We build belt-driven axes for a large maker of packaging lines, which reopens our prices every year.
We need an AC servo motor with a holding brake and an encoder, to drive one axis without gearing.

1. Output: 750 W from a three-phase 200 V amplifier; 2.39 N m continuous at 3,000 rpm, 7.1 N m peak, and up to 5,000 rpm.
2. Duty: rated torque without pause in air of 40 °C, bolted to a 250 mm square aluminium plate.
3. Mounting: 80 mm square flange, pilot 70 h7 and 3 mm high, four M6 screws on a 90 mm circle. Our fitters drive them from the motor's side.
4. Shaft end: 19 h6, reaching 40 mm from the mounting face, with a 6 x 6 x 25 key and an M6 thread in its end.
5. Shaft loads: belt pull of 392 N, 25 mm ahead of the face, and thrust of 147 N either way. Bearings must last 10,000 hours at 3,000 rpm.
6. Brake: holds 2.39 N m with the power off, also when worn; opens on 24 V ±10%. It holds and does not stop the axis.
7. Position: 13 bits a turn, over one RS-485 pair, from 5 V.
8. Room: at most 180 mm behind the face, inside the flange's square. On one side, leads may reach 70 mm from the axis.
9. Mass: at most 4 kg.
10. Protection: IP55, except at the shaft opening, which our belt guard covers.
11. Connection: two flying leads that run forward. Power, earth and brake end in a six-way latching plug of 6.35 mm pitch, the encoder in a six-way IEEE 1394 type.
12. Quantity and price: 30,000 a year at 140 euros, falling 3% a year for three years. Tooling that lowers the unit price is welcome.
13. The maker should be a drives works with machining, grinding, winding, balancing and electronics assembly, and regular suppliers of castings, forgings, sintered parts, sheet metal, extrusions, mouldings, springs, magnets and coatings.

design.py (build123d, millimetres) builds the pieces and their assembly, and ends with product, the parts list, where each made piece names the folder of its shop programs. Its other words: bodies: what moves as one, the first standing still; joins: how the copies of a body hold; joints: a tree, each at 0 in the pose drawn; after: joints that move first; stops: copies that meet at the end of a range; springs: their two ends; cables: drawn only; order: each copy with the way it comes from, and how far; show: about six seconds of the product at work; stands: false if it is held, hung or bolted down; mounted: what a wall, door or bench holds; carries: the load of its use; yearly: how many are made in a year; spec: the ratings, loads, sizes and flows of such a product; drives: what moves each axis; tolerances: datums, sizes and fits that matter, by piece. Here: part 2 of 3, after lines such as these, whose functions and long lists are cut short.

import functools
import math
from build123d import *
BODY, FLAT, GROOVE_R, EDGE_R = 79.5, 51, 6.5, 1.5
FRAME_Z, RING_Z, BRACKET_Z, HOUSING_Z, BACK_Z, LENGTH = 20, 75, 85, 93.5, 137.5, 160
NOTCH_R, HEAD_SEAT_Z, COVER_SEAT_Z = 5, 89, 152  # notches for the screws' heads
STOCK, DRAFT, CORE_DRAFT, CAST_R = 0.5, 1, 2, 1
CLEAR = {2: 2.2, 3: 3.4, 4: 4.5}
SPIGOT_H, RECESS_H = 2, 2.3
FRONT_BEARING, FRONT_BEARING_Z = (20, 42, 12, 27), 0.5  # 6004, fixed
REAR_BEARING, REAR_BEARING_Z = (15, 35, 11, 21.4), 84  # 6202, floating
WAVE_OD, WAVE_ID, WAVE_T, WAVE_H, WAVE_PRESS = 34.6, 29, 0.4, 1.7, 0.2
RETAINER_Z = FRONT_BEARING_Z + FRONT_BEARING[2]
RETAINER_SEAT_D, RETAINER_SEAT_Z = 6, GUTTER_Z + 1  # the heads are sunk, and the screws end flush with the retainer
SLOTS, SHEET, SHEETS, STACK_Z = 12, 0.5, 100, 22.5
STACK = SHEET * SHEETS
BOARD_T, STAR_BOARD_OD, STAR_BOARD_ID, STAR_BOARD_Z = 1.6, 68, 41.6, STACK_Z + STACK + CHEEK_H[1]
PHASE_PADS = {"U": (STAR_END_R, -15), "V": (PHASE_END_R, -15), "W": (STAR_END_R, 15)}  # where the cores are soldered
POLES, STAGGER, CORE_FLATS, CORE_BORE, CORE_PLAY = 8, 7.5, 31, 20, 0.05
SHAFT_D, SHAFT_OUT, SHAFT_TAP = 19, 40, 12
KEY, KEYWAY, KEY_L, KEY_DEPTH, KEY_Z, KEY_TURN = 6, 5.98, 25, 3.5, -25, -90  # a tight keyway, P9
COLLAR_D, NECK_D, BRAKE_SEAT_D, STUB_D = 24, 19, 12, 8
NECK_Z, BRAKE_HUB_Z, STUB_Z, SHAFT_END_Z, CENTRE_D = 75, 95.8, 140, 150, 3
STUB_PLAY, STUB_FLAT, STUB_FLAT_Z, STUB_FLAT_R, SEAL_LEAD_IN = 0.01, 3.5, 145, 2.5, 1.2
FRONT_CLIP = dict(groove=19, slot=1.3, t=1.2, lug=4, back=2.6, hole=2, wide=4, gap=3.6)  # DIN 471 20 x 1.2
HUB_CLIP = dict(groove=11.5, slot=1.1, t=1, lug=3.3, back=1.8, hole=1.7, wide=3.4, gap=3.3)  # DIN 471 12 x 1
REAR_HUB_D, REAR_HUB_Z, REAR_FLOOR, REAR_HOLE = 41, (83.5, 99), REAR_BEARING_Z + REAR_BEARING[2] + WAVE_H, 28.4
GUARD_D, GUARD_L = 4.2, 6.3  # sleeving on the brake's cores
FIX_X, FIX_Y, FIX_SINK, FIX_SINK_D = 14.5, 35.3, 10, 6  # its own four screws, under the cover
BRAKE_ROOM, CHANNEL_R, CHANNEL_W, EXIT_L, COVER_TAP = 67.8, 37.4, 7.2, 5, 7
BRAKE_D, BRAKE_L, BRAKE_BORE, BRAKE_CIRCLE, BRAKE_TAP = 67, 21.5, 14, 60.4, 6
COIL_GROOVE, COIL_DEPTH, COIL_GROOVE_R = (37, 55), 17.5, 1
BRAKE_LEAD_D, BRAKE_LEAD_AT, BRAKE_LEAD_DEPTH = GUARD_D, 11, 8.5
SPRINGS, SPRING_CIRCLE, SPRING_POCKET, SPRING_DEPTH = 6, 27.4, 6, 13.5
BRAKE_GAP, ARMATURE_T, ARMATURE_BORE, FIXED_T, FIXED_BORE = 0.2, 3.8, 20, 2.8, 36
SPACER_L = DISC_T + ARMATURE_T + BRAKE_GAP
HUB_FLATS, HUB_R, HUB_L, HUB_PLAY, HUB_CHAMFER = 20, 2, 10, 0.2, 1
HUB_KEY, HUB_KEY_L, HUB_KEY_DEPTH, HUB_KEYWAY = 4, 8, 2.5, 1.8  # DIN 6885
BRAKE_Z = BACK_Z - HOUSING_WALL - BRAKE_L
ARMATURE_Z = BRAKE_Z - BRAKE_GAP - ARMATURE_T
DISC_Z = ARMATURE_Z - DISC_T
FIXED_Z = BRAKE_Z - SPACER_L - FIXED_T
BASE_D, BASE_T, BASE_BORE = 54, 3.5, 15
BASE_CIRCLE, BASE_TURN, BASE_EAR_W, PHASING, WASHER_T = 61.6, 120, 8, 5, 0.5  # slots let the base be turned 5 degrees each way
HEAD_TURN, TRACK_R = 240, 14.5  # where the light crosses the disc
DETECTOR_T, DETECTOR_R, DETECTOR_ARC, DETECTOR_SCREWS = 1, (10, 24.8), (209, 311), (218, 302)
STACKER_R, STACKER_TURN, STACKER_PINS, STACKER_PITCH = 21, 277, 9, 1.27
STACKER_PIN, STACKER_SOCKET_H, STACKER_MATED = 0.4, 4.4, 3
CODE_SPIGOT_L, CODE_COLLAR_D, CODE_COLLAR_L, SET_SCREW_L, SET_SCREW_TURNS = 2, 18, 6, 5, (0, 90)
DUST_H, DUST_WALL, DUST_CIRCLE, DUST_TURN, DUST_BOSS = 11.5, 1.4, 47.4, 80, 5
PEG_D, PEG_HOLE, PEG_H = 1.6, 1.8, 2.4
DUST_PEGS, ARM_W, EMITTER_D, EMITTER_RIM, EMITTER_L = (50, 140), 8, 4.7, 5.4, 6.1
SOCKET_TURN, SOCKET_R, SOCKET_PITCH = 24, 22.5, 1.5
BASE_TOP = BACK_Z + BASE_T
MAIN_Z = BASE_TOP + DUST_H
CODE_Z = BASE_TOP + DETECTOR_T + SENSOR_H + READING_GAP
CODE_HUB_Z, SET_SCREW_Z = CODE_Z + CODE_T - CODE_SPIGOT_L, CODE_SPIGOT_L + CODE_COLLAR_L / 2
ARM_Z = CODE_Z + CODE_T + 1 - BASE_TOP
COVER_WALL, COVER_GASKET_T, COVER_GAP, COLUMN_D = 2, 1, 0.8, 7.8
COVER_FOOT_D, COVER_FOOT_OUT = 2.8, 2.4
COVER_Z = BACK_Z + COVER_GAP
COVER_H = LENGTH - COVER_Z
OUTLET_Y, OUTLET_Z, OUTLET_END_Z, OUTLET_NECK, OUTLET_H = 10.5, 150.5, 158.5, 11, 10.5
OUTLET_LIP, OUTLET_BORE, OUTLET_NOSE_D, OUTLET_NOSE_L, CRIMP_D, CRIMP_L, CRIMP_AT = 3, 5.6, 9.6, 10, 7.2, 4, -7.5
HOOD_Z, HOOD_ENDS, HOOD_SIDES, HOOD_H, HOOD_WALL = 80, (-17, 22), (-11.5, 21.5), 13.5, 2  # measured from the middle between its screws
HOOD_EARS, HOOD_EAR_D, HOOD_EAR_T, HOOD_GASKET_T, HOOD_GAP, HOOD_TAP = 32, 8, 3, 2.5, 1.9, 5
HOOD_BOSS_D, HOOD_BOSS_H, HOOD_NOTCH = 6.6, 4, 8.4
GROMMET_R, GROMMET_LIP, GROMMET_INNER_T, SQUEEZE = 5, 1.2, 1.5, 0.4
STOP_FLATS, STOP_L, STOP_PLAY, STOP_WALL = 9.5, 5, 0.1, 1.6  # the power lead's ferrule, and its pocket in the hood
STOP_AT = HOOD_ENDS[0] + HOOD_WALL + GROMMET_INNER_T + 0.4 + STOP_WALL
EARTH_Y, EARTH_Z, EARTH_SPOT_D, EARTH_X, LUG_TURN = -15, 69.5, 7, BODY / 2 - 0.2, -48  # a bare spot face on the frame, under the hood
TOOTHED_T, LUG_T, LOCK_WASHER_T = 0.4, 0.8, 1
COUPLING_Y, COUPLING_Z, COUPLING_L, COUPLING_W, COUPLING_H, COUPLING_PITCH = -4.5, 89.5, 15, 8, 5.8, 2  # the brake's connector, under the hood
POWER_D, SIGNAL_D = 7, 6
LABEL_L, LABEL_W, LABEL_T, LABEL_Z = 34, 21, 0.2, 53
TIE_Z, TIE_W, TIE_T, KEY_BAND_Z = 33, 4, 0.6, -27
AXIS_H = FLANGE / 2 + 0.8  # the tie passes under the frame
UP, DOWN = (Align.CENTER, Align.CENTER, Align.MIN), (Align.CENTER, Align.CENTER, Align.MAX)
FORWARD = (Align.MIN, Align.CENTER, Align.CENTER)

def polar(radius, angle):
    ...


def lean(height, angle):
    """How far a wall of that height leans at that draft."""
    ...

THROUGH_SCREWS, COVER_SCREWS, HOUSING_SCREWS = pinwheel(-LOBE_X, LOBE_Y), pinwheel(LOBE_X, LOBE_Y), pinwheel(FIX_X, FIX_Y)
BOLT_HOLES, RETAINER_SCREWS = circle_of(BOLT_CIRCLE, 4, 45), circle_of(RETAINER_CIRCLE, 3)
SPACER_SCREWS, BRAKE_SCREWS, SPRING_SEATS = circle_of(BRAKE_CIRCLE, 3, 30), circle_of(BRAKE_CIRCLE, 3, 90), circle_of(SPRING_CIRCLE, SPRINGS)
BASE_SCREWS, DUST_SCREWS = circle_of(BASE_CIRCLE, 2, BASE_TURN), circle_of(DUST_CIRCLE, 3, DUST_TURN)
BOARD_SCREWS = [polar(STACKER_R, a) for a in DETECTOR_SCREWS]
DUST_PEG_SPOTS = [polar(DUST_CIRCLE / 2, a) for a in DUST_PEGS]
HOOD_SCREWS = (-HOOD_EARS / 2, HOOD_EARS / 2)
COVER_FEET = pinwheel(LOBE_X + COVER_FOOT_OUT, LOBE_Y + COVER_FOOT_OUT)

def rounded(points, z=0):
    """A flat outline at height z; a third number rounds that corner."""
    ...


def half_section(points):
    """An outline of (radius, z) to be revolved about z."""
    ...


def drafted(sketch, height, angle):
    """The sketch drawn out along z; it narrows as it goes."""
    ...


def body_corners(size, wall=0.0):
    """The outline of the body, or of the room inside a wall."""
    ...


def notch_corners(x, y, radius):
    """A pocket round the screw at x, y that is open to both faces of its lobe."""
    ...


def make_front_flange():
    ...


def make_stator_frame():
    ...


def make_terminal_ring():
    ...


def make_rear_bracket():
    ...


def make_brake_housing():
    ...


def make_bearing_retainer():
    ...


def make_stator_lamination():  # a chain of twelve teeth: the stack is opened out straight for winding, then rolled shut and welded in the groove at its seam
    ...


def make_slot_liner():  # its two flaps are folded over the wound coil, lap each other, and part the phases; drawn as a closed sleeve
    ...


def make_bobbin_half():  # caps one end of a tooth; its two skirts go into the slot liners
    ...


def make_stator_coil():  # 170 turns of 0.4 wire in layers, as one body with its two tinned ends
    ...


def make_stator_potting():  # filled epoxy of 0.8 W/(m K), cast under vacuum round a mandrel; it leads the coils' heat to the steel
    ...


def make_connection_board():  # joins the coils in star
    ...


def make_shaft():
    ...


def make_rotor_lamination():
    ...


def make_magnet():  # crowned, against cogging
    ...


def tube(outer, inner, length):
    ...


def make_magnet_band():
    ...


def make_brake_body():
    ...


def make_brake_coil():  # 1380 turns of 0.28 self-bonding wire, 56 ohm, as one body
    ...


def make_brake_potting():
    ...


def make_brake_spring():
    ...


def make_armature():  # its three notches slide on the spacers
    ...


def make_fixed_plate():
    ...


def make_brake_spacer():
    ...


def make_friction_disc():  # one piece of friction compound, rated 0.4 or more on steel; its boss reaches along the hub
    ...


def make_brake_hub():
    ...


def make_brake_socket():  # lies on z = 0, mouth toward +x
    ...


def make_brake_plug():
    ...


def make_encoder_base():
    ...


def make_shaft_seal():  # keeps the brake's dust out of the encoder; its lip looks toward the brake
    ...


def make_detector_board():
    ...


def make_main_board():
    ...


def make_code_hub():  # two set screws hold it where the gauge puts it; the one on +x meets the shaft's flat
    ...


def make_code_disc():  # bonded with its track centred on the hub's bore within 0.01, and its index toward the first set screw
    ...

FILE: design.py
def make_dust_ring():  # shuts the disc in with base, seal and main board, and holds the emitter over it
    r, taper = BASE_D / 2 - 0.2, lean(DUST_H, 0.6)
    with BuildPart() as ring:
        revolve(half_section([(r - DUST_WALL, 0), (r, 0), (r - taper, DUST_H), (r - DUST_WALL + taper, DUST_H)]))
        with Locations(DUST_SCREWS):
            Cone(DUST_BOSS / 2, DUST_BOSS / 2 - taper, DUST_H, align=UP)
            Cone(CLEAR[2] / 2, CLEAR[2] / 2 + taper, DUST_H, align=UP, mode=Mode.SUBTRACT)
        with Locations(DUST_PEG_SPOTS):
            Cone(2.2, 2.1, 1.5, align=UP)
            Cylinder(PEG_D / 2, PEG_H, align=DOWN)
        # the arm is a thin floor with a rib, and ends in the emitter's pocket
        with BuildSketch(Plane.XY.offset(ARM_Z)):
            with Locations(Location(polar((TRACK_R + r - 0.7) / 2, HEAD_TURN), HEAD_TURN)):
                Rectangle(r - 0.7 - TRACK_R, ARM_W)
        extrude(amount=DUST_WALL)
        with BuildSketch(Plane.XY.offset(ARM_Z)):
            with Locations(Location(polar((TRACK_R + r - 0.7) / 2, HEAD_TURN), HEAD_TURN)):
                Rectangle(r - 0.7 - TRACK_R, 1.2)
        extrude(amount=DUST_H - ARM_Z - 0.5, taper=DRAFT)
        with Locations((*polar(TRACK_R, HEAD_TURN), ARM_Z)):
            Cone(ARM_W / 2, ARM_W / 2 - 0.1, DUST_H - ARM_Z, align=UP)
            Cone(EMITTER_D / 2 + 0.1, EMITTER_D / 2 + 0.15, DUST_H - ARM_Z, align=UP, mode=Mode.SUBTRACT)
        with Locations((*polar(TRACK_R, HEAD_TURN), DUST_H)):
            Hole(EMITTER_RIM / 2 + 0.15, 1)
    return ring.part


def make_emitter():  # TO-46 can with a collimating lens; its spacer lies on z = 0
    can, rim = EMITTER_D / 2, EMITTER_RIM / 2
    with BuildPart() as led:
        revolve(half_section([(0, 0), (rim, 0), (rim, 0.8), (can, 0.8), (can, EMITTER_L - 1.8), (can - 0.4, EMITTER_L - 1.8), (can - 0.4, EMITTER_L, 1.7), (0, EMITTER_L)]))
        with GridLocations(0, 2.54, 1, 2):
            Cylinder(0.45 / 2, BOARD_T + 1, align=DOWN)
    return led.part


def make_board_stacker():  # raised pin strip on the detector board
    high, tail = DUST_H - DETECTOR_T - STACKER_SOCKET_H, DETECTOR_T + 0.8
    with BuildPart() as stacker:
        with Locations((0, 0, 0), (0, 0, high - 1.8)):
            Box(2.1, STACKER_PINS * STACKER_PITCH, 1.5, align=UP)
        with Locations((0, 0, -tail)):
            with GridLocations(0, STACKER_PITCH, 1, STACKER_PINS):
                Box(STACKER_PIN, STACKER_PIN, tail + high + STACKER_MATED, align=UP)
    return stacker.part


def make_stacker_socket():  # under the main board, which lifts off the pins once its screws are out
    with BuildPart() as socket:
        Box(2.1, STACKER_PINS * STACKER_PITCH + 0.4, STACKER_SOCKET_H, align=DOWN)
        with GridLocations(0, STACKER_PITCH, 1, STACKER_PINS):
            Box(STACKER_PIN, STACKER_PIN, BOARD_T + 0.8, align=UP)
            with Locations((0, 0, -STACKER_SOCKET_H)):
                Box(STACKER_PIN, STACKER_PIN, STACKER_MATED + 0.5, align=UP, mode=Mode.SUBTRACT)
    return socket.part


def make_board_socket():  # Molex Pico-Lock 1.5, 4 ways, side entry, mouth toward +x
    with BuildPart() as socket:
        with Locations((0.3, 0, 0)):
            Box(6.1, 9.75, 2, align=UP)
        with Locations((-1.2, 0, 1)):
            Box(5, 7.8, 1.4, align=FORWARD, mode=Mode.SUBTRACT)
        with Locations((-1.2, 0, 1.8)):
            Box(5, 2.1, 0.6, align=FORWARD, mode=Mode.SUBTRACT)
    return socket.part


def make_board_plug():
    with BuildPart() as plug:
        with Locations((-1.2, 0, 1)):
            Box(5.6, 7.75, 1.35, align=FORWARD)
        with Locations((-1.2, 0, 1.75)):  # key
            Box(5.6, 2, 0.5, align=FORWARD)
    return plug.part


# ---- Cover, hood and seals

def outlet_notch(play=0.0):
    """The cover's notch for the encoder lead's grommet, in y and z."""
    half, top = OUTLET_NECK / 2 + play, OUTLET_Z - COVER_Z + 5.2 + play
    return [(OUTLET_Y - half - 0.8, 0), (OUTLET_Y + half + 0.8, 0), (OUTLET_Y + half, top, 3), (OUTLET_Y - half, top, 3)]


@functools.cache
def cover_room():
    seat, ceiling = COVER_SEAT_Z - COVER_Z, COVER_H - COVER_WALL
    with BuildPart() as room:
        add(drafted(rounded(body_corners(BODY, COVER_WALL)), ceiling, DRAFT))
        for x, y in COVER_SCREWS:
            add(drafted(rounded(notch_corners(x, y, COLUMN_D / 2 + lean(seat, DRAFT)), seat), -seat, DRAFT), mode=Mode.SUBTRACT)
            add(drafted(rounded(notch_corners(x, y, NOTCH_R + COVER_WALL), ceiling), seat - COVER_WALL - ceiling, DRAFT), mode=Mode.SUBTRACT)
    return room.part


@functools.cache
def cover_body():
    with BuildPart() as body:
        add(drafted(rounded(body_corners(BODY)), COVER_H, DRAFT))
        fillet(body.edges().group_by(Axis.Z)[-1], 0.8)
        for x, y in COVER_SCREWS:
            add(drafted(rounded(notch_corners(x, y, NOTCH_R), COVER_H), COVER_SEAT_Z - LENGTH, DRAFT), mode=Mode.SUBTRACT)
    return body.part


def make_encoder_cover():
    seat = COVER_SEAT_Z - COVER_Z
    with BuildPart() as cover:
        add(cover_body())
        add(cover_room(), mode=Mode.SUBTRACT)
        with Locations(COVER_FEET):
            Cone(COVER_FOOT_D / 2 - 0.05, COVER_FOOT_D / 2, COVER_GAP, align=DOWN)
        with Locations(COVER_SCREWS):
            Cone(CLEAR[3] / 2 + lean(seat, 0.6), CLEAR[3] / 2, seat, align=UP, mode=Mode.SUBTRACT)
        extrude(Plane.YZ.offset(BODY / 2 - 4) * rounded(outlet_notch()), amount=5, mode=Mode.SUBTRACT)
    return cover.part


def make_cover_gasket():
    with BuildPart() as gasket:
        with BuildSketch():
            add(rounded(body_corners(BODY - 0.6)))
            Circle((BASE_CIRCLE + BASE_EAR_W) / 2 + 0.4, mode=Mode.SUBTRACT)
            with Locations(COVER_SCREWS):
                Circle(CLEAR[3] / 2, mode=Mode.SUBTRACT)
            for x, y in COVER_FEET:  # it seals inside of the screws, and leaves their corners to the cover's feet
                add(rounded(notch_corners(x, y, COVER_FOOT_OUT + 0.5)), mode=Mode.SUBTRACT)
        extrude(amount=COVER_GASKET_T)
    return gasket.part


def elbow_room(start):
    """The upright room that the encoder lead's cores take in their grommet."""
    r = OUTLET_BORE / 2
    with BuildPart() as room:
        revolve(half_section([(0, start), (r, start), (r, OUTLET_H + r, r - 0.3), (0, OUTLET_H + r)]))
    return room.part


def jacket_room(length):
    """The room that the encoder lead's jacket takes in its grommet."""
    with BuildPart() as room:
        with BuildSketch(Plane.YZ):
            with Locations((0, OUTLET_H)):
                Circle(SIGNAL_D / 2)
        extrude(amount=-length)
    return room.part


def make_crimp_ring():  # crimped on the encoder lead's jacket and moulded in; drawn in the grommet's own frame
    with BuildPart() as ring:
        with BuildSketch(Plane.YZ.offset(CRIMP_AT)):
            with Locations((0, OUTLET_H)):
                Circle(CRIMP_D / 2)
                Circle(SIGNAL_D / 2, mode=Mode.SUBTRACT)
        extrude(amount=CRIMP_L)
    return ring.part


def make_signal_grommet():  # moulded onto the encoder lead, 85 Shore A
    """An elbow that sits in the cover's notch; z points out of the cover, and the lead leaves along -x."""
    front = COVER_Z - OUTLET_Z
    neck = [(v + front, u - OUTLET_Y, *r) for u, v, *r in outlet_notch(SQUEEZE)]
    lip = [(x + GROMMET_INNER_T * bool(r), y + math.copysign(OUTLET_LIP, y), *r) for x, y, *r in neck]
    with BuildPart() as grommet:
        with BuildSketch():
            with Locations((front, 0)):
                RectangleRounded(OUTLET_END_Z - COVER_Z, 19, 2, align=FORWARD[:2])
        extrude(amount=4.5)
        fillet(grommet.edges().group_by(Axis.Z)[-1], 1)
        extrude(rounded(neck, -COVER_WALL), amount=COVER_WALL)
        extrude(rounded(lip, -COVER_WALL - OUTLET_LIP), amount=OUTLET_LIP)
        revolve(half_section([(0, 4), (5.2, 4), (5.2, OUTLET_H + 5.2, 5), (0, OUTLET_H + 5.2)]))
        nose = [(0, 0), (0, OUTLET_NOSE_D / 2), (CRIMP_AT + 1, OUTLET_NOSE_D / 2), (-OUTLET_NOSE_L, SIGNAL_D / 2 + 0.9), (-OUTLET_NOSE_L, 0)]
        revolve(rounded(nose, OUTLET_H), Axis((0, 0, OUTLET_H), (1, 0, 0)))
        with Locations((0, 0, 4)):  # a gusset under the nose
            Box(-CRIMP_AT, 3, OUTLET_H - 4, align=(Align.MAX, Align.CENTER, Align.MIN))
        for room in (jacket_room(OUTLET_NOSE_L), make_crimp_ring(), elbow_room(-COVER_WALL - OUTLET_LIP)):
            add(room, mode=Mode.SUBTRACT)
    return grommet.part


def arch(radius):
    """The outline of the power lead's grommet, in y and z."""
    with BuildSketch() as flat:
        with BuildLine():
            Polyline((-radius, GROMMET_R), (-radius - 0.3, 0), (radius + 0.3, 0), (radius, GROMMET_R))
            ThreePointArc((radius, GROMMET_R), (0, GROMMET_R + radius), (-radius, GROMMET_R))
        make_face()
    return flat.sketch


def hood_outline(wall=0.0):
    """The hood's rim, or an outline that far inside it; z points out of the motor, and the lead leaves along -x."""
    (front, back), (near, far) = HOOD_ENDS, HOOD_SIDES
    return rounded([(x, y, 4 - wall) for x, y in ((front + wall, near + wall), (back - wall, near + wall), (back - wall, far - wall), (front + wall, far - wall))])


def hood_notch(wall=0.0):
    """The bay round the screw that stands within the hood's outline, or an outline that far round it."""
    with BuildSketch() as bay:
        with Locations((0, HOOD_SCREWS[1] + 5)):
            SlotCenterToCenter(10, HOOD_NOTCH + 2 * wall, rotation=90)
    return bay.sketch


def hood_body(wall=0.0):
    """The outside of the hood, or the room inside its wall."""
    with BuildPart() as body:
        extrude(hood_outline(wall), amount=HOOD_H - wall, taper=DRAFT)
        fillet(body.edges().group_by(Axis.Z)[-1], 3 - wall)
        split(bisect_by=Plane((HOOD_ENDS[1], 0, HOOD_H / 2), z_dir=(3, 0, 4)).offset(-wall), keep=Keep.BOTTOM)
        extrude(Pos(0, 0, 0 if wall else HOOD_EAR_T) * hood_notch(wall), amount=HOOD_H, taper=-DRAFT, mode=Mode.SUBTRACT)
    return body.part


def hood_with_ears():
    with BuildPart() as hood:
        add(hood_body())
        with BuildSketch():
            SlotCenterToCenter(HOOD_EARS, HOOD_EAR_D, rotation=90)
        extrude(amount=HOOD_EAR_T, taper=DRAFT)
        with Locations([(0, y) for y in HOOD_SCREWS]):  # bosses, whose feet stand on the ring
            Cone(HOOD_BOSS_D / 2 + 0.1, HOOD_BOSS_D / 2, HOOD_BOSS_H, align=UP)
            Cone(HOOD_BOSS_D / 2 - 0.1, HOOD_BOSS_D / 2, HOOD_GAP + 0.05, align=DOWN)
    return hood.part


def stop_pocket():
    """Two ribs astride the jacket and two cheeks hang from the hood's ceiling, and hold the ferrule against pull, push and twist."""
    long, wide, low, r = STOP_L + 2 * STOP_PLAY, STOP_FLATS + 2 * STOP_PLAY, GROMMET_R - 3, POWER_D / 2 + STOP_PLAY
    high = HOOD_H - HOOD_WALL - low
    with BuildPart() as pocket:
        with BuildSketch(Plane.XY.offset(low + high)):
            with Locations((STOP_AT + STOP_L / 2, 0)):
                RectangleRounded(long + 2 * STOP_WALL, wide + 2 * STOP_WALL, 1)
                Rectangle(long, wide, mode=Mode.SUBTRACT)
        extrude(amount=-high, taper=0.5)
        extrude(Plane.YZ.offset(STOP_AT - 2 * STOP_WALL) * arch(r), amount=STOP_L + 4 * STOP_WALL, mode=Mode.SUBTRACT)
    return pocket.part


def make_lead_hood():
    with BuildPart() as hood:
        add(hood_with_ears())
        add(hood_body(HOOD_WALL), mode=Mode.SUBTRACT)
        with Locations([(0, y) for y in HOOD_SCREWS]):
            Hole(CLEAR[3] / 2)
        extrude(Plane.YZ.offset(HOOD_ENDS[0] - 1) * arch(GROMMET_R), amount=HOOD_WALL + 2, mode=Mode.SUBTRACT)
        add(stop_pocket())
    return hood.part


def make_hood_gasket():
    with BuildPart() as gasket:
        with BuildSketch():
            add(hood_outline(-0.5))
            SlotCenterToCenter(HOOD_EARS, HOOD_BOSS_D + 2 * HOOD_GASKET_T + 0.4, rotation=90)
            add(hood_outline(HOOD_WALL + 1) - hood_notch(HOOD_WALL + 0.3), mode=Mode.SUBTRACT)
            with Locations([(0, y) for y in HOOD_SCREWS]):
                Circle(HOOD_BOSS_D / 2 + 0.2, mode=Mode.SUBTRACT)
        extrude(amount=HOOD_GASKET_T)
    return gasket.part


def make_power_grommet():  # the hood's wall stands in its groove and squeezes it on the lead
    with BuildPart() as grommet:
        extrude(Plane.YZ * arch(GROMMET_R + SQUEEZE / 2), amount=HOOD_WALL + 0.1)
        extrude(Plane.YZ * arch(GROMMET_R + GROMMET_LIP), amount=-3)
        extrude(Plane.YZ.offset(HOOD_WALL + 0.1) * arch(GROMMET_R + GROMMET_LIP), amount=GROMMET_INNER_T)
        with Locations(Plane.YZ):
            with Locations((0, GROMMET_R)):
                Hole((POWER_D - SQUEEZE) / 2)
    return grommet.part


def make_lead_stop():  # a brass ferrule, crimped to a hexagon on the power lead's jacket
    with BuildPart() as ferrule:
        with BuildSketch():
            RegularPolygon(STOP_FLATS / 2, 6, major_radius=False)
            Circle(POWER_D / 2, mode=Mode.SUBTRACT)
        extrude(amount=STOP_L)
    return ferrule.part


def make_rating_label():
    with BuildPart() as label:
        with BuildSketch():
            RectangleRounded(LABEL_L, LABEL_W, 1.5)
        extrude(amount=LABEL_T)
    return label.part


# ---- Standard parts

def cap_screw(size, length):  # ISO 4762
    head, key = {2: (3.8, 1.5), 3: (5.5, 2.5), 4: (7, 3)}[size]
    with BuildPart() as screw:
        revolve(half_section([(0, -length), (0.38 * size, -length), (size / 2, 0.12 * size - length), (size / 2, 0), (head / 2, 0), (head / 2, 0.9 * size), (0.45 * head, size), (0, size)]))
        with BuildSketch(Plane.XY.offset(size)):
            RegularPolygon(key / 2, 6, major_radius=False)
        extrude(amount=-0.55 * size, mode=Mode.SUBTRACT)
    return screw.part


def pan_screw(size, length):  # ISO 7045
    head, high = {2: (4, 1.6), 3: (5.6, 2.4)}[size]
    with BuildPart() as screw:
        revolve(half_section([(0, -length), (0.38 * size, -length), (size / 2, 0.12 * size - length), (size / 2, 0), (head / 2, 0), (head / 2, high, 0.55 * high), (0, high)]))
        with BuildSketch(Plane.XY.offset(high)):
            Rectangle(size, 0.2 * size)
            Rectangle(0.2 * size, size)
        extrude(amount=-0.6 * high, mode=Mode.SUBTRACT)
    return screw.part


def make_through_screw():
    return cap_screw(4, 80)


def make_housing_screw():
    return cap_screw(3, 40)


def make_spacer_screw():
    return cap_screw(3, 16)


def make_brake_screw():
    return cap_screw(3, 10)


def make_base_screw():
    return cap_screw(3, 8)


def make_base_washer():  # ISO 7089
    return tube(7, 3.2, WASHER_T)


def make_code_hub_screw():  # ISO 4026
    with BuildPart() as screw:
        revolve(half_section([(0, -SET_SCREW_L), (1.15, -SET_SCREW_L), (1.5, 0.35 - SET_SCREW_L), (1.5, 0), (0, 0)]))
        with BuildSketch():
            RegularPolygon(1.5 / 2, 6, major_radius=False)
        extrude(amount=-2, mode=Mode.SUBTRACT)
    return screw.part


def make_cover_screw():
    return cap_screw(3, 20)


def make_retainer_screw():
    return pan_screw(3, 14)


def make_hood_screw():
    return pan_screw(3, 10)


def make_earth_screw():
    return pan_screw(3, 6)


def make_main_board_screw():
    return pan_screw(2, 16)


def make_detector_screw():
    return pan_screw(2, 4)


def bearing_ring(half, width):
    """half: radius and z of the section, from the middle to one face and back."""
    with BuildPart() as ring:
        revolve(half_section(half + [(r, width - z) for r, z in reversed(half)]))
    return ring.part


def inner_ring(bore, outside, width, shoulder):
    """With a recess at each end for the lip of a seal."""
    r, top = bore / 2, shoulder / 2
    return bearing_ring([(r, 0.3), (r + 0.3, 0), (top - 0.5, 0), (top - 0.5, 1), (top, 1)], width)


def outer_ring(bore, outside, width, shoulder):  # one body with balls, cage and both seals
    r, top = outside / 2, shoulder / 2
    return bearing_ring([(r, 0.3), (r - 0.3, 0), (top + 0.5, 0), (top - 0.3, 0.3), (top - 0.3, 0.95), (top + 0.2, 0.95)], width)


def make_front_bearing_inner():
    return inner_ring(*FRONT_BEARING)


def make_front_bearing_outer():
    return outer_ring(*FRONT_BEARING)


def make_rear_bearing_inner():
    return inner_ring(*REAR_BEARING)


def make_rear_bearing_outer():
    return outer_ring(*REAR_BEARING)


def make_wave_washer():  # 3 high when free
    wave = (WAVE_H + WAVE_PRESS - WAVE_T) / 2
    rims = [Edge.make_spline([(*polar(d / 2, a), wave + wave * math.cos(math.radians(3 * a))) for a in range(0, 360, 10)], periodic=True) for d in (WAVE_ID, WAVE_OD)]
    with BuildPart() as washer:
        extrude(Face.make_surface_from_curves(*rims), amount=WAVE_T, dir=(0, 0, 1))
    return washer.part


def circlip(groove, slot, t, lug, back, hole, wide, gap):  # DIN 471
    inner, across = groove / 2, (gap + wide) / 2
    with BuildPart() as ring:
        with BuildSketch():
            with Locations((0, 0.2 * back)):
                Circle(inner + 0.8 * back)
            with Locations((-across, -0.6 * inner), (across, -0.6 * inner)):
                Rectangle(wide, inner + lug, align=(Align.CENTER, Align.MAX))
            Circle(inner + lug, mode=Mode.INTERSECT)
            Circle(inner, mode=Mode.SUBTRACT)
            Rectangle(gap, inner + 2 * lug, align=(Align.CENTER, Align.MAX), mode=Mode.SUBTRACT)
            down = math.sqrt((inner + lug - hole) ** 2 - across ** 2)
            with Locations((-across, -down), (across, -down)):
                Circle(hole / 2, mode=Mode.SUBTRACT)
        extrude(amount=t)
    return ring.part


def make_bearing_circlip():
    return circlip(**FRONT_CLIP)


def make_hub_circlip():
    return circlip(**HUB_CLIP)


def parallel_key(size, length):  # DIN 6885 A
    with BuildPart() as key:
        with BuildSketch():
            SlotOverall(length, size)
        extrude(amount=size)
        chamfer(key.edges().group_by(Axis.Z)[0] + key.edges().group_by(Axis.Z)[-1], size / 20)
    return key.part


def make_output_key():
    return parallel_key(KEY, KEY_L)


def make_hub_key():
    return parallel_key(HUB_KEY, HUB_KEY_L)


def make_lock_washer():  # DIN 7980 M3, pressed flat
    with BuildPart() as washer:
        add(tube(5.6, 3.6, LOCK_WASHER_T))
        Box(3, 0.2, 2 * LOCK_WASHER_T, align=FORWARD, mode=Mode.SUBTRACT)
    return washer.part


def make_toothed_washer():  # DIN 6798 A M3, pressed flat; it bites through the frame's oxide
    with BuildPart() as washer:
        add(tube(6, 3.2, TOOTHED_T))
        with PolarLocations(3, 9):
            Box(1.4, 0.5, 2 * TOOTHED_T, mode=Mode.SUBTRACT)
    return washer.part


def make_earth_lug():  # bare crimp ring terminal M3
    with BuildPart() as lug:
        with BuildSketch():
            Circle(2.85)
            Rectangle(4.8, 2.8, align=(Align.MIN, Align.CENTER))
            Circle(1.6, mode=Mode.SUBTRACT)
        extrude(amount=LUG_T)
        with BuildSketch(Plane.YZ.offset(4.2)):
            with Locations((0, 1.7)):
                Circle(1.7)
                Circle(1, mode=Mode.SUBTRACT)
        extrude(amount=4.8)
    return lug.part


# ---- Leads and plugs; a plug's lead comes in along +x at its origin

PLUG_PITCH = 6.35  # Universal Mate-N-Lok, two rows of three
PLUG_WAYS = [(y * PLUG_PITCH, z * PLUG_PITCH / 2) for z in (1, -1) for y in (-1, 0, 1)]
SLEEVE_L = 20


def make_power_plug():
    with BuildPart() as plug:
        Box(15, 20.3, 14, align=FORWARD)
        Box(1.6, 20.3, 20, align=FORWARD)
        with BuildSketch(Plane.YZ.offset(15)):
            with Locations(PLUG_WAYS):
                RectangleRounded(5.6, 5.6, 2.3)
        extrude(amount=12.5)
        for side in (-1, 1):  # latches that rock on a post
            latch = [(5, 9), (12.5, 9), (12.5, 6.5), (14.5, 6.5), (14.5, 9), (21, 9), (21, 8), (23.5, 9.4), (23.5, 10.2), (6.5, 10.2), (6.5, 11), (5, 11)]
            extrude(Plane.XZ * rounded([(x, side * z) for x, z in latch]), amount=7, both=True)
        with BuildSketch(Plane.YZ):
            with Locations(PLUG_WAYS):
                Circle(2.1)
        extrude(amount=28, mode=Mode.SUBTRACT)
    return plug.part


def make_power_contact():
    with BuildPart() as pin:
        revolve(half_section([(0, 0), (1.6, 0), (1.6, 6), (2.1, 7), (2.1, 10), (1.05, 11), (1.05, 21, 0.9), (0, 21)]))
    return pin.part


def make_signal_plug():
    with BuildPart() as plug:
        for start, length, wide, thick in ((0, 7, 17, 10), (7, 9, 13, 10), (16, 11, 18, 10.6), (27, 5, 16, 10)):
            with BuildSketch(Plane.YZ.offset(start)):
                RectangleRounded(wide, thick, 0.8)
            extrude(amount=length)
        for side in (-1, 1):  # release buttons, and the tongues that they work
            extrude(rounded([(8, side * 6.5), (8, side * 9.2), (13.5, side * 9.2), (16, side * 8), (16, side * 6.5)]), amount=4, both=True)
            with Locations([(x, side * 9.2, 0) for x in (9, 10.3, 11.6, 12.9)]):
                Box(0.6, 0.8, 8, mode=Mode.SUBTRACT)
            with Locations((27, side * 7.9, 0)):
                Box(7.5, 1.8, 5, align=FORWARD)
            with Locations((3.5, side * 8.5, 0), (22, side * 9, 0)):  # catches of the two halves
                Box(2, 1.6, 7, mode=Mode.SUBTRACT)
        with BuildSketch(Plane.YZ):
            Circle(SIGNAL_D / 2)
        extrude(amount=6, mode=Mode.SUBTRACT)
    return plug.part


def nose_corners(wall=0.0):  # IEEE 1394, six ways
    y, z = 5.5 - wall, 2.7 - wall
    return [(-y, -z + 1.4), (-y + 1.6, -z), (y, -z, 0.4), (y, z, 0.4), (-y + 1.6, z), (-y, z - 1.4)]


def make_signal_plug_shell():
    with BuildPart() as shell:
        extrude(Plane.YZ.offset(32) * rounded(nose_corners()), amount=8.3)
        extrude(Plane.YZ.offset(32) * rounded(nose_corners(0.3)), amount=8.3, mode=Mode.SUBTRACT)
    return shell.part


def make_signal_plug_insert():
    with BuildPart() as insert:
        extrude(Plane.YZ.offset(32) * rounded(nose_corners(0.3)), amount=8.5)
        extrude(Plane.YZ.offset(40.5) * rounded(nose_corners()), amount=1.8)
        with Locations((36, 0.3, 0)):
            Box(7, 7, 1.8, align=FORWARD, mode=Mode.SUBTRACT)
    return insert.part


def make_lead_sleeve():
    with BuildPart() as sleeve:
        bore = POWER_D / 2
        revolve(half_section([(bore, 0), (bore + 0.6, 0), (bore + 1.1, 3), (bore + 1.1, SLEEVE_L - 6), (bore + 0.5, SLEEVE_L), (bore, SLEEVE_L)]))
    return sleeve.part


def make_core_guard():
    return tube(GUARD_D, 3, GUARD_L)


TIED_POWER, TIED_SIGNAL = (BODY / 2 + POWER_D / 2 + 0.4, -1), (BODY / 2 + SIGNAL_D / 2 + 0.4, 6)


def tie_corners(out):
    """The tie's loop, out from the frame: it dips into the grooves and spans both leads."""
    loop = [(x, y, r) for x, y, r in body_corners(BODY + 2 * out)]
    loop = [(x + math.copysign(out, x) * (abs(x) < 30), y + math.copysign(out, y) * (abs(y) < 30), EDGE_R + out if r < GROOVE_R else GROOVE_R + 2 - out) for x, y, r in loop]
    reach = TIED_POWER[0] + POWER_D / 2 + 0.3 + out
    return [(reach, TIED_POWER[1] - 3.5, 4), (reach, TIED_SIGNAL[1] + 3, 4), *loop]


def make_lead_tie():
    with BuildPart() as tie:
        extrude(rounded(tie_corners(TIE_T)), amount=TIE_W / 2, both=True)
        extrude(rounded(tie_corners(TIE_T + 0.4)), amount=0.5, both=True)  # its wire
        extrude(rounded(tie_corners(0)), amount=TIE_W / 2, both=True, mode=Mode.SUBTRACT)
        with Locations((BODY / 2 + 1.3, FLAT / 2 - 1.5, 0)):  # the twist
            Cylinder(1.1, TIE_W + 1)
    return tie.part


def key_band_outline(out):
    r, top = SHAFT_D / 2 + out, SHAFT_D / 2 - KEY_DEPTH + KEY + out
    with BuildSketch() as flat:
        with BuildLine():
            Polyline(polar(r, 55), (top, KEY / 2 + out / 2), (top, -KEY / 2 - out / 2), polar(r, -55))
            ThreePointArc(polar(r, -55), (-r, 0), polar(r, 55))
        make_face()
    return flat.sketch


def make_key_band():  # twice round the shaft; keeps the key in its way until the motor is fitted
    with BuildPart() as band:
        extrude(key_band_outline(1.3), amount=1.1)
        fillet(band.edges().group_by(Axis.Z)[0] + band.edges().group_by(Axis.Z)[-1], 0.45)
        extrude(key_band_outline(0), amount=1.1, mode=Mode.SUBTRACT)
        mirror(about=Plane.XY)
    return band.part


# ---- Places

MOTOR = Location(Plane((0, 0, AXIS_H), x_dir=(0, 1, 0), z_dir=(1, 0, 0)))
POWER_PLUG = Pos(-4, -108, 13.6) * Rot(0, 0, -33) * Rot(0, -12, 0) * Rot(-28, 0, 0)
SIGNAL_PLUG = Pos(-35, -68.5, 9.7) * Rot(0, 0, -47) * Rot(-43, 0, 0)
SLEEVE = Pos(-43, -79, 4.7) * Rot(0, 0, -48) * Rot(0, 90, 0)


def at(z, xy=(0, 0), turn=0, flip=False):
    """A place on the motor; flip points the piece's z to the front."""
    return MOTOR * Pos(*xy, z) * Rot(0, 0, turn) * Rot(180 * flip, 0, 0)


def on_side(x, y, z, turn=0):
    """A place whose z points out of the motor's +x side, turned about the shaft, and whose x runs back."""
    return MOTOR * Rot(0, 0, turn) * Location(Plane((x, y, z), x_dir=(0, 0, 1), z_dir=(1, 0, 0)))


HOOD_X = BODY / 2 + HOOD_GAP
OUTLET_X = BODY / 2 - 0.2
SOCKET = at(MAIN_Z + BOARD_T, polar(SOCKET_R, SOCKET_TURN), SOCKET_TURN)
LUG = on_side(EARTH_X + TOOTHED_T, EARTH_Y, EARTH_Z) * Rot(0, 0, LUG_TURN)
COUPLING = on_side(BODY / 2, COUPLING_Y, COUPLING_Z) * Rot(0, 0, 90)
OUTLET = on_side(OUTLET_X, OUTLET_Y, OUTLET_Z)
POWER_X, STOP_Z = HOOD_X + GROMMET_R, HOOD_Z + STOP_AT

if __name__ == "__main__":
    stator_lamination, rotor_lamination, magnet = make_stator_lamination(), make_rotor_lamination(), make_magnet()
    liner, bobbin, coil = make_slot_liner(), make_bobbin_half(), make_stator_coil()
    spring, spacer, contact = make_brake_spring(), make_brake_spacer(), make_power_contact()
    through_screw, housing_screw, cover_screw, hood_screw = make_through_screw(), make_housing_screw(), make_cover_screw(), make_hood_screw()
    retainer_screw, spacer_screw, brake_screw, base_screw = make_retainer_screw(), make_spacer_screw(), make_brake_screw(), make_base_screw()
    detector_screw, main_board_screw, set_screw, washer = make_detector_screw(), make_main_board_screw(), make_code_hub_screw(), make_base_washer()
    row_turn = lambda row: KEY_TURN + (row - 0.5) * STAGGER
    assembly = Compound(children=[
        at(0) * make_front_flange(),  # Front flange-1
        at(FRAME_Z) * make_stator_frame(),  # Stator frame-1
        at(RING_Z) * make_terminal_ring(),  # Terminal ring-1
        at(BRACKET_Z) * make_rear_bracket(),  # Rear bracket-1
        at(HOUSING_Z) * make_brake_housing(),  # Brake housing-1
        at(COVER_Z) * make_encoder_cover(),  # Encoder cover-1
        at(BACK_Z) * make_cover_gasket(),  # Cover gasket-1
        *[at(HEAD_SEAT_Z, p) * through_screw for p in THROUGH_SCREWS],  # Through screw
        *[at(BACK_Z - FIX_SINK, p) * housing_screw for p in HOUSING_SCREWS],  # Housing screw
        *[at(COVER_SEAT_Z, p) * cover_screw for p in COVER_SCREWS],  # Cover screw, thread lock
        *[at(STACK_Z + k * SHEET) * stator_lamination for k in range(SHEETS)],  # Stator lamination
        *[at(STACK_Z + STACK / 2, turn=k * 360 / SLOTS, flip=side) * liner for side in (0, 1) for k in range(SLOTS)],  # Slot liner
        *[at(STACK_Z + rear * STACK, turn=k * 360 / SLOTS, flip=not rear) * bobbin for rear in (0, 1) for k in range(SLOTS)],  # Bobbin half
        *[at(STACK_Z + STACK / 2, turn=k * 360 / SLOTS) * coil for k in range(SLOTS)],  # Stator coil
        at(STAR_BOARD_Z) * make_connection_board(),  # Connection board-1
        at(STACK_Z + STACK / 2) * make_stator_potting(),  # Stator potting-1
        at(0, turn=KEY_TURN) * make_shaft(),  # Shaft-1
        *[at(STACK_Z + row * (STACK / 2 + SHEET) + k * SHEET, turn=row_turn(row), flip=row) * rotor_lamination for row in (0, 1) for k in range(SHEETS // 2)],  # Rotor lamination
        *[at(STACK_Z + row * STACK / 2, turn=row_turn(row) + k * 360 / POLES) * magnet for row in (0, 1) for k in range(POLES)],  # Magnet
        at(STACK_Z) * make_magnet_band(),  # Magnet band-1
        on_side(SHAFT_D / 2 - KEY_DEPTH, 0, KEY_Z, KEY_TURN) * make_output_key(),  # Output key-1
        at(KEY_BAND_Z, turn=KEY_TURN) * make_key_band(),  # Key band-1
        at(FRONT_BEARING_Z) * make_front_bearing_inner(),  # Front bearing inner-1
        at(FRONT_BEARING_Z) * make_front_bearing_outer(),  # Front bearing outer-1
        at(FRONT_BEARING_Z - FRONT_CLIP["t"]) * make_bearing_circlip(),  # Bearing circlip-1
        at(RETAINER_Z) * make_bearing_retainer(),  # Bearing retainer-1

        *[at(RETAINER_SEAT_Z, p, flip=True) * retainer_screw for p in RETAINER_SCREWS],  # Retainer screw, thread lock
        at(REAR_BEARING_Z) * make_rear_bearing_inner(),  # Rear bearing inner-1
        at(REAR_BEARING_Z) * make_rear_bearing_outer(),  # Rear bearing outer-1
        at(REAR_FLOOR - WAVE_H - WAVE_PRESS / 2) * make_wave_washer(),  # Wave washer-1
        LUG * Pos(0, 0, -TOOTHED_T) * make_toothed_washer(),  # Toothed washer-1
        LUG * make_earth_lug(),  # Earth lug-1
        LUG * Pos(0, 0, LUG_T) * make_lock_washer(),  # Lock washer-1
        LUG * Pos(0, 0, LUG_T + LOCK_WASHER_T) * make_earth_screw(),  # Earth screw-1
        on_side(BRAKE_SEAT_D / 2 - HUB_KEY_DEPTH, 0, BRAKE_HUB_Z + HUB_L / 2, KEY_TURN) * make_hub_key(),  # Hub key-1
        at(BRAKE_HUB_Z, turn=KEY_TURN) * make_brake_hub(),  # Brake hub-1
        at(BRAKE_HUB_Z + HUB_L) * make_hub_circlip(),  # Hub circlip-1
        on_side(BRAKE_D / 2 - GUARD_L, 0, BRAKE_Z + BRAKE_LEAD_AT) * make_core_guard(),  # Core guard-1
        COUPLING * make_brake_socket(),  # Brake socket-1
        COUPLING * make_brake_plug(),  # Brake plug-1
        at(BRAKE_Z) * make_brake_body(),  # Brake body-1
        at(BRAKE_Z) * make_brake_coil(),  # Brake coil-1
        at(BRAKE_Z) * make_brake_potting(),  # Brake potting-1
        *[at(BRAKE_Z - BRAKE_GAP, p) * spring for p in SPRING_SEATS],  # Brake spring
        at(ARMATURE_Z) * make_armature(),  # Armature-1
        at(DISC_Z) * make_friction_disc(),  # Friction disc-1
        at(FIXED_Z) * make_fixed_plate(),  # Fixed plate-1
        *[at(BRAKE_Z - SPACER_L, p) * spacer for p in SPACER_SCREWS],  # Brake spacer
        *[at(FIXED_Z, p, flip=True) * spacer_screw for p in SPACER_SCREWS],  # Spacer screw, thread lock
        *[at(BACK_Z, p) * brake_screw for p in BRAKE_SCREWS],  # Brake screw, thread lock
        at(BACK_Z) * make_encoder_base(),  # Encoder base-1
        at(BACK_Z - SPIGOT_H) * make_shaft_seal(),  # Shaft seal-1
        *[at(BASE_TOP, p) * washer for p in BASE_SCREWS],  # Base washer
        *[at(BASE_TOP + WASHER_T, p) * base_screw for p in BASE_SCREWS],  # Base screw, thread lock
        at(BASE_TOP) * make_detector_board(),  # Detector board-1
        *[at(BASE_TOP + DETECTOR_T, p) * detector_screw for p in BOARD_SCREWS],  # Detector screw, thread lock
        at(BASE_TOP + DETECTOR_T, polar(STACKER_R, STACKER_TURN), STACKER_TURN) * make_board_stacker(),  # Board stacker-1
        at(CODE_HUB_Z) * make_code_hub(),  # Code hub-1
        at(CODE_Z) * make_code_disc(),  # Code disc-1
        *[on_side(tip + SET_SCREW_L, 0, CODE_HUB_Z + SET_SCREW_Z, turn) * set_screw for tip, turn in zip((STUB_FLAT, (STUB_D - STUB_PLAY) / 2), SET_SCREW_TURNS)],  # Code hub screw, thread lock
        at(BASE_TOP) * make_dust_ring(),  # Dust ring-1
        at(MAIN_Z, polar(TRACK_R, HEAD_TURN), HEAD_TURN, flip=True) * make_emitter(),  # Emitter-1
        at(MAIN_Z, polar(STACKER_R, STACKER_TURN), STACKER_TURN) * make_stacker_socket(),  # Stacker socket-1
        at(MAIN_Z) * make_main_board(),  # Main board-1
        *[at(MAIN_Z + BOARD_T, p) * main_board_screw for p in DUST_SCREWS],  # Main board screw, thread lock
        SOCKET * make_board_socket(),  # Board socket-1
        SOCKET * make_board_plug(),  # Board plug-1
        OUTLET * make_signal_grommet(),  # Signal grommet-1
        OUTLET * make_crimp_ring(),  # Crimp ring-1
        on_side(HOOD_X - HOOD_GASKET_T, 0, HOOD_Z) * make_hood_gasket(),  # Hood gasket-1
        on_side(HOOD_X, 0, HOOD_Z) * make_lead_hood(),  # Lead hood-1
        on_side(HOOD_X, 0, HOOD_Z + HOOD_ENDS[0]) * make_power_grommet(),  # Power grommet-1
        at(STOP_Z, (POWER_X, 0)) * make_lead_stop(),  # Lead stop-1
        *[on_side(HOOD_X + HOOD_BOSS_H, y, HOOD_Z) * hood_screw for y in HOOD_SCREWS],  # Hood screw, thread lock
        on_side(BODY / 2, 0, LABEL_Z, 90) * make_rating_label(),  # Rating label-1
        at(TIE_Z) * make_lead_tie(),  # Lead tie-1
        SLEEVE * make_lead_sleeve(),  # Lead sleeve-1
        POWER_PLUG * make_power_plug(),  # Power plug-1
        *[POWER_PLUG * Pos(5, y, z) * Rot(0, 90, 0) * contact for y, z in PLUG_WAYS],  # Power contact
        SIGNAL_PLUG * make_signal_plug(),  # Signal plug-1
        SIGNAL_PLUG * make_signal_plug_shell(),  # Signal plug shell-1
        SIGNAL_PLUG * make_signal_plug_insert(),  # Signal plug insert-1
    ])


# ---- Cables
# Motor rail: 200 V three-phase from the amplifier, 4.4 A rated and 13.9 A peak: power plug, cores U, V, W (0.75 mm2), connection board, coils.
# The fuses and the overload trip are the amplifier's.
# Earth: power plug, green and yellow core, lug and toothed washer on the stator frame, which is shrunk on the core.
# Brake rail: 24 V, 0.43 A from the cabinet's relay, which the stop circuit opens: power plug, two black cores, brake connector, brake coil.
# Encoder rail: 5 V, 0.1 A from the amplifier: signal plug, two cores, main board and detector board, whose sensor regulates the emitter. One RS-485 pair returns the position.

def spot(place, point, heading=None):
    """A point that a cable passes, given in a place's own frame, and its heading there if that is fixed."""
    here = (place * Pos(*point)).position
    return here, heading and (place * Pos(*point) * Pos(*heading)).position - here


def cable(d, finish, *spots):
    through = []
    for k, (here, heading) in enumerate(spots):
        heading = heading or spots[min(k + 1, len(spots) - 1)][0] - spots[max(k - 1, 0)][0]
        through.append(["frame", [round(v, 2) for v in here], [round(v, 3) for v in heading.normalized()]])
    return {"d": d, "finish": finish, "through": through}


FLOOR = Location()
AHEAD, ASTERN, INWARD, ALONG = (0, 0, -1), (0, 0, 1), (-1, 0, 0), (1, 0, 0)
POWER_END_Z, SIGNAL_X, SIGNAL_END_Z = STOP_Z + STOP_L + 2, OUTLET_X + OUTLET_H, OUTLET_Z - 3
POWER_LOOP = [(-14, 47, 35), (-31, 44, 29), (-49, 34, 21), (-62, 20, 14), (-69, 3, 8), (-70, -17, 5), (-65, -40, 4), (-54, -63, 4)]
SIGNAL_LOOP = [(-14, 41, 41), (-28, 36, 34), (-42, 25, 26), (-52, 10, 19), (-57, -10, 14), (-55, -32, 11), (-47, -52, 10)]
STAR_BOARD_TOP, LAY_R, COUPLING_X, EXIT_Z = STAR_BOARD_Z + BOARD_T, 2.1, BODY / 2 + COUPLING_H / 2, HOUSING_Z + EXIT_L - 2
CORES = {  # colour, diameter, place in the jacket, way in the plug; the earth's yellow stripe is left off
    "U": ("red plastic", 1.8, 270, 0), "V": ("white plastic", 1.8, 210, 1), "W": ("blue plastic", 1.8, 150, 2),
    "earth": ("#4fae62 plastic", 1.8, 330, 3), "brake 1": ("black plastic", 1.3, 30, 4), "brake 2": ("black plastic", 1.3, 90, 5)}


def inside_core(name, *spots):
    finish, d, turn, _ = CORES[name]
    x, y = polar(LAY_R, turn)
    return cable(d, finish, spot(MOTOR, (POWER_X + x, y, POWER_END_Z), ASTERN), *spots)


def phase_core(name, y):
    pad = polar(*PHASE_PADS[name])
    return inside_core(name, spot(MOTOR, (38, y, STAR_BOARD_TOP + 1.2), (-1, y / 20, 0.15)), spot(MOTOR, (*pad, STAR_BOARD_TOP + 0.9), (pad[0] - 38, 1.6 * (pad[1] - y), -1)))


def brake_core(name, side):
    """From the jacket along the hood's wall to the brake's connector; side is 1 for the outer core and -1 for the inner."""
    out = side * 0.7
    return inside_core(name, spot(MOTOR, (POWER_X + 0.5 + out, 5, HOOD_Z + 2), (-0.2, 0.6, 1)), spot(MOTOR, (COUPLING_X + 2 + out, 7.3 + out, COUPLING_Z - 3.5), (-0.5, 0, 1)),
                       spot(COUPLING, (-COUPLING_L / 2, -side * COUPLING_PITCH / 2, COUPLING_H / 2), ALONG))


def coil_core(side):
    """From the brake's connector in a loop to the housing's notch, and up its channel to the coil."""
    y, channel, hole = side * 0.7, BRAKE_D / 2 + 2.4, BRAKE_Z + BRAKE_LEAD_AT
    return cable(CORES["brake 1"][1], "black plastic", spot(COUPLING, (COUPLING_L / 2 + 2, -side * COUPLING_PITCH / 2, COUPLING_H / 2), ALONG),
                 spot(MOTOR, (COUPLING_X + 1 + y, -17.6 + y, COUPLING_Z + 3.5), (0.3, 0, 1)), spot(MOTOR, (COUPLING_X + 2 + y, -13, EXIT_Z + 0.6), (0, 1, 0)), spot(MOTOR, (COUPLING_X + 1.8 + y, -4.5, EXIT_Z), (0, 1, 0)),
                 spot(MOTOR, (channel + 3.9, y, EXIT_Z), INWARD), spot(MOTOR, (channel, y, EXIT_Z + 3.9), ASTERN), spot(MOTOR, (channel, y, hole - 3.9), ASTERN),
                 spot(MOTOR, (channel - 3.9, y, hole), INWARD), spot(MOTOR, (COIL_GROOVE[1] / 2 - 1.1, y, hole), INWARD))


def plug_core(name):
    finish, d, turn, way = CORES[name]
    return cable(d, finish, spot(SLEEVE, (*polar(LAY_R, turn), SLEEVE_L - 2), ASTERN), spot(POWER_PLUG, (-1, *PLUG_WAYS[way]), ALONG), spot(POWER_PLUG, (5, *PLUG_WAYS[way]), ALONG))


def signal_core(finish, k):
    y = (k - 1.5) * 1.25
    return cable(1, finish, spot(MOTOR, (SIGNAL_X, OUTLET_Y + y, SIGNAL_END_Z), ASTERN), spot(MOTOR, (SIGNAL_X - 4.5, OUTLET_Y + y, OUTLET_Z + 0.4), INWARD),
                 spot(MOTOR, (OUTLET_X - 4, OUTLET_Y + y, OUTLET_Z + 0.8), (-1, 0, 0.15)), spot(SOCKET, (4.4, (k - 1.5) * SOCKET_PITCH, 1), INWARD))


CABLES = [
    cable(POWER_D, "black rubber", spot(MOTOR, (POWER_X, 0, POWER_END_Z), AHEAD), spot(MOTOR, (POWER_X, 0, POWER_END_Z - 12), AHEAD), spot(MOTOR, (*TIED_POWER, TIE_Z), AHEAD),
          spot(MOTOR, (46, -2.5, 4)), *[spot(FLOOR, p) for p in POWER_LOOP], spot(SLEEVE, (0, 0, 0), ASTERN), spot(SLEEVE, (0, 0, SLEEVE_L - 2), ASTERN)),
    cable(SIGNAL_D, "black rubber", spot(MOTOR, (SIGNAL_X, OUTLET_Y, SIGNAL_END_Z), AHEAD), spot(MOTOR, (SIGNAL_X, OUTLET_Y, OUTLET_Z - OUTLET_NOSE_L - 1), AHEAD), spot(MOTOR, (54.5, 5.5, HOOD_Z + 32)),
          spot(MOTOR, (HOOD_X + HOOD_H + 3.5, 0, HOOD_Z + 10), (0.08, -0.1, -1)), spot(MOTOR, (HOOD_X + HOOD_H + 3.6, -0.5, HOOD_Z - 14), (-0.12, 0.08, -1)),
          spot(MOTOR, (50.8, 4.6, HOOD_Z - 31), (-0.7, 0.25, -1)), spot(MOTOR, (*TIED_SIGNAL, TIE_Z), (-0.1, 0.02, -1)), spot(MOTOR, (43.4, 4.2, 2), (0, -0.1, -1)),
          *[spot(FLOOR, p) for p in SIGNAL_LOOP], spot(SIGNAL_PLUG, (0, 0, 0), ALONG), spot(SIGNAL_PLUG, (6, 0, 0), ALONG)),
    phase_core("U", -3.6), phase_core("V", -1.2), phase_core("W", 3.6),
    inside_core("earth", spot(MOTOR, (POWER_X + 4.2, -2, HOOD_Z + 1), (0.2, -0.3, 1)), spot(MOTOR, (POWER_X + 1, -5, HOOD_Z + 4.5), (-1, -0.4, 0)), spot(MOTOR, (POWER_X - 3.4, -6, HOOD_Z), (-0.45, -0.25, -1)),
                spot(LUG, (9, 0, 1.7), INWARD), spot(LUG, (5, 0, 1.7), INWARD)),
    brake_core("brake 1", 1), brake_core("brake 2", -1), coil_core(1), coil_core(-1),
    *[plug_core(name) for name in CORES],
    *[signal_core(finish, k) for k, finish in enumerate(("red plastic", "black plastic", "#7fb8e6 plastic", "white plastic"))],
]

# ---- Order of assembly
# The leads are in the plugs, grommets and sleeves before these go on, though they are listed apart

FRONT, REAR, SIDE, TOP, BELOW = [-1, 0, 0], [1, 0, 0], [0, 1, 0], [0, 0, 1], [0, 0, -1]


def copies(name, count, first=1):
    return [f"{name}-{k}" for k in range(first, first + count)]


def locked(screw, count):
    return copies(f"{screw}, thread lock", count)


def put(names, way, travel):
    return {"put": [names] if isinstance(names, str) else names, "from": way, "travel": travel}


def stacked(sheets):
    return [{"put": sheets[:1]}, *[put(name, REAR, 3) for name in sheets[1:]]]


def world(point):
    return list(spot(MOTOR, point)[0])


STATOR_SHEETS, ROTOR_SHEETS, COILS, MAGNETS = copies("Stator lamination", SHEETS), copies("Rotor lamination", SHEETS), copies("Stator coil", SLOTS), copies("Magnet", 2 * POLES)
LINERS, BOBBINS, CONTACTS = copies("Slot liner", 2 * SLOTS), copies("Bobbin half", 2 * SLOTS), copies("Power contact", len(PLUG_WAYS))
ROWS = {"front row": ROTOR_SHEETS[:SHEETS // 2], "rear row": ROTOR_SHEETS[SHEETS // 2:]}
ORDER = [
    {"group": "wound stator", "steps": [
        *stacked(STATOR_SHEETS), put(LINERS[:SLOTS], REAR, 60), put(LINERS[SLOTS:], REAR, 60), put(BOBBINS[:SLOTS], FRONT, 10), put(BOBBINS[SLOTS:], REAR, 10),
        {"put": COILS, "in_place": "wound"}, put("Connection board-1", REAR, 10),  # opened out, the chain leaves the needle 2.5 between the coils; it is drawn shut throughout
        {"put": ["Stator potting-1"], "in_place": "poured"}]},  # up to the board, whose top stays free for the phase cores
    *[{"group": row, "steps": stacked(sheets)} for row, sheets in ROWS.items()],
    {"group": "rotor", "steps": [
        {"put": ["Shaft-1"]}, *[put(f"@{row}", REAR, 130) for row in ROWS],
        put(MAGNETS[:POLES], FRONT, 90), put(MAGNETS[POLES:], REAR, 105), {"put": ["Magnet band-1"], "in_place": "wound"},
        put(["Rear bearing inner-1", "Rear bearing outer-1"], REAR, 70),
        put("Bearing retainer-1", FRONT, 60), put(["Front bearing inner-1", "Front bearing outer-1"], FRONT, 55), put("Bearing circlip-1", FRONT, 45),
        put("Front flange-1", FRONT, 65), put(locked("Retainer screw", 3), FRONT, 20)]},
    {"group": "bracket", "steps": [{"put": ["Rear bracket-1"]}, put("Wave washer-1", FRONT, 20)]},
    {"group": "brake", "steps": [  # the disc is centred and clocked on a square mandrel, and the springs hold it so
        {"put": ["Brake body-1"]}, put("Brake coil-1", FRONT, 20), put("Core guard-1", SIDE, 10), {"put": ["Brake potting-1"], "in_place": "poured"},
        put(copies("Brake spring", SPRINGS), FRONT, 20), put(copies("Brake spacer", 3), FRONT, 12), put("Armature-1", FRONT, 15), put("Friction disc-1", FRONT, 15),
        put("Fixed plate-1", FRONT, 10), put(locked("Spacer screw", 3), FRONT, 25), put("Brake housing-1", REAR, 45), put(locked("Brake screw", 3), REAR, 15)]},
    {"group": "base", "steps": [{"put": ["Encoder base-1"]}, put("Shaft seal-1", FRONT, 6)]},
    {"group": "detector", "steps": [{"put": ["Detector board-1"]}, put("Board stacker-1", REAR, 5)]},
    {"group": "code wheel", "steps": [{"put": ["Code hub-1"]}, put("Code disc-1", FRONT, 6)]},
    {"group": "electronics", "steps": [{"put": ["Main board-1"]}, put("Emitter-1", FRONT, 5), put("Stacker socket-1", FRONT, 5), put("Board socket-1", REAR, 5)]},
    {"group": "outlet", "steps": [{"put": ["Crimp ring-1"]}, put("Signal grommet-1", REAR, 15)]},  # moulded over it
    {"put": ["Stator frame-1"]}, put("@wound stator", REAR, 65),  # a nest clocks the stack by its seam; once cold, the frame is faced in front and bored for both spigots
    put("@rotor", FRONT, 175),  # on a guide, against the magnets' pull
    put("Terminal ring-1", REAR, 80),  # the phase cores are laid in its window and soldered now, from the open end; no core goes to the bracket
    put("@bracket", REAR, 70), put(copies("Through screw", 4), REAR, 90),
    put("Toothed washer-1", SIDE, 5), put("Earth lug-1", SIDE, 5), put("Lock washer-1", SIDE, 5), put("Earth screw-1", SIDE, 10),
    put("Hub key-1", BELOW, 5), put("Brake hub-1", REAR, 58), put("Hub circlip-1", REAR, 48),
    put("@brake", REAR, 60), put(copies("Housing screw", 4), REAR, 55),  # its cores lie in the open notch, and can free the disc while the shaft is turned to it
    put("Brake socket-1", SIDE, 10), {"put": ["Brake plug-1"], "path": [[0, 0, -6.5], [0, 10, 0]]},
    put("@base", REAR, 18), put(copies("Base washer", 2), REAR, 5), put(locked("Base screw", 2), REAR, 12), put("@detector", REAR, 12), put(locked("Detector screw", 2), REAR, 15),
    put("@code wheel", REAR, 18), put(locked("Code hub screw", 2)[0], SIDE, 8), put(locked("Code hub screw", 2)[1], TOP, 8),  # on the gauge, which is then drawn out
    put("Dust ring-1", REAR, 18), put("@electronics", REAR, 12), put(locked("Main board screw", 3), REAR, 20),
    # Now the encoder gives signals: the base is turned in its slots until U switches at the back EMF's zero, and its screws are tightened and locked
    put("Cover gasket-1", REAR, 22), put("Board plug-1", list(spot(SOCKET, (0, 0, 0), ALONG)[1]), 6), put("@outlet", SIDE, 10),
    put("Encoder cover-1", REAR, 25), put(locked("Cover screw", 4), REAR, 30),  # it slides into the grommet's groove, and comes off without the lead
    put("Hood gasket-1", SIDE, 10),  # its opening passes the power plug and the lead
    put("Power grommet-1", SIDE, 15), put("Lead stop-1", SIDE, 15), put("Lead hood-1", SIDE, 20), put(locked("Hood screw", 2), SIDE, 15),
    put("Rating label-1", TOP, 10), put("Output key-1", BELOW, 10), put("Key band-1", FRONT, 20), {"put": ["Lead tie-1"], "in_place": "tied"},
    put("Lead sleeve-1", TOP, 15), put(["Power plug-1", *CONTACTS], TOP, 35), put(["Signal plug-1", "Signal plug shell-1", "Signal plug insert-1"], TOP, 25),
]


def made(name, material, finish, **more):
    return {name: {"folder": name.lower().replace(" ", "_"), "material": material, "finish": finish, **more}}


def bought(name, what, material, finish, grams, **more):
    return {name: {"bought": what, "material": material, "finish": finish, "grams": grams, **more}}


def fit(diameter, z, size, **more):
    """A round face on the piece's axis, and the band that its size is held to."""
    return {"at": [0, diameter / 2, z], "size": size, **more}


def level(radius, z, within):
    """A flat face square to the piece's axis, and how closely it is held to the first datum."""
    return {"at": [0, radius, z], "place": within}


def held(*features, **more):
    return {"general": "ISO 2768-mK", **more, "features": list(features)}


def thickness(radius, size, within):
    return held(level(radius, size, within), datums=[[0, radius, 0]])


PAINT, RESIN, BLACK_STEEL = "#17171a paint", "#19191c plastic", "blackened steel"
POWER_PLUG_NAME = "power plug, Universal Mate-N-Lok, 6 ways, 600 V 15 A, with crimp contacts"
SIGNAL_PLUG_NAME = "encoder plug, IEEE 1394 type, 6 ways, latching"
SOCKET_NAME = "Molex Pico-Lock connector, pitch 1.5, 4 ways, keyed, 3 A, 105 C"
COUPLING_NAME = "wire-to-wire connector, pitch 2, 2 ways, keyed, 3 A, 105 C"
STACKER_NAME = "board-to-board connector, pin header and socket, 9 ways, pitch 1.27, 1 A"
JOINT_R = 38.5  # a radius on the faces that the housings seat on
AXLE = {"at": world((0, 0, 0)), "axis": REAR}

product = {
    "name": "AC servo motor 750 W with holding brake and encoder",
    "yearly": 30000,
    "pieces": {
        **made("Front flange", "aluminium A380", PAINT, inside="aluminium"),  # mounting face and pilot are masked and stay bright too
        **made("Stator frame", "aluminium 6061-T6", PAINT),
        **made("Terminal ring", "aluminium A380", PAINT),
        **made("Rear bracket", "aluminium A380", PAINT),
        **made("Brake housing", "aluminium A380", PAINT),
        **made("Encoder cover", "PBT-GF30 V0", RESIN),
        **made("Lead hood", "PBT-GF30 V0", RESIN),
        **made("Cover gasket", "rubber NBR", "black rubber"),
        **made("Hood gasket", "rubber NBR", "black rubber"),
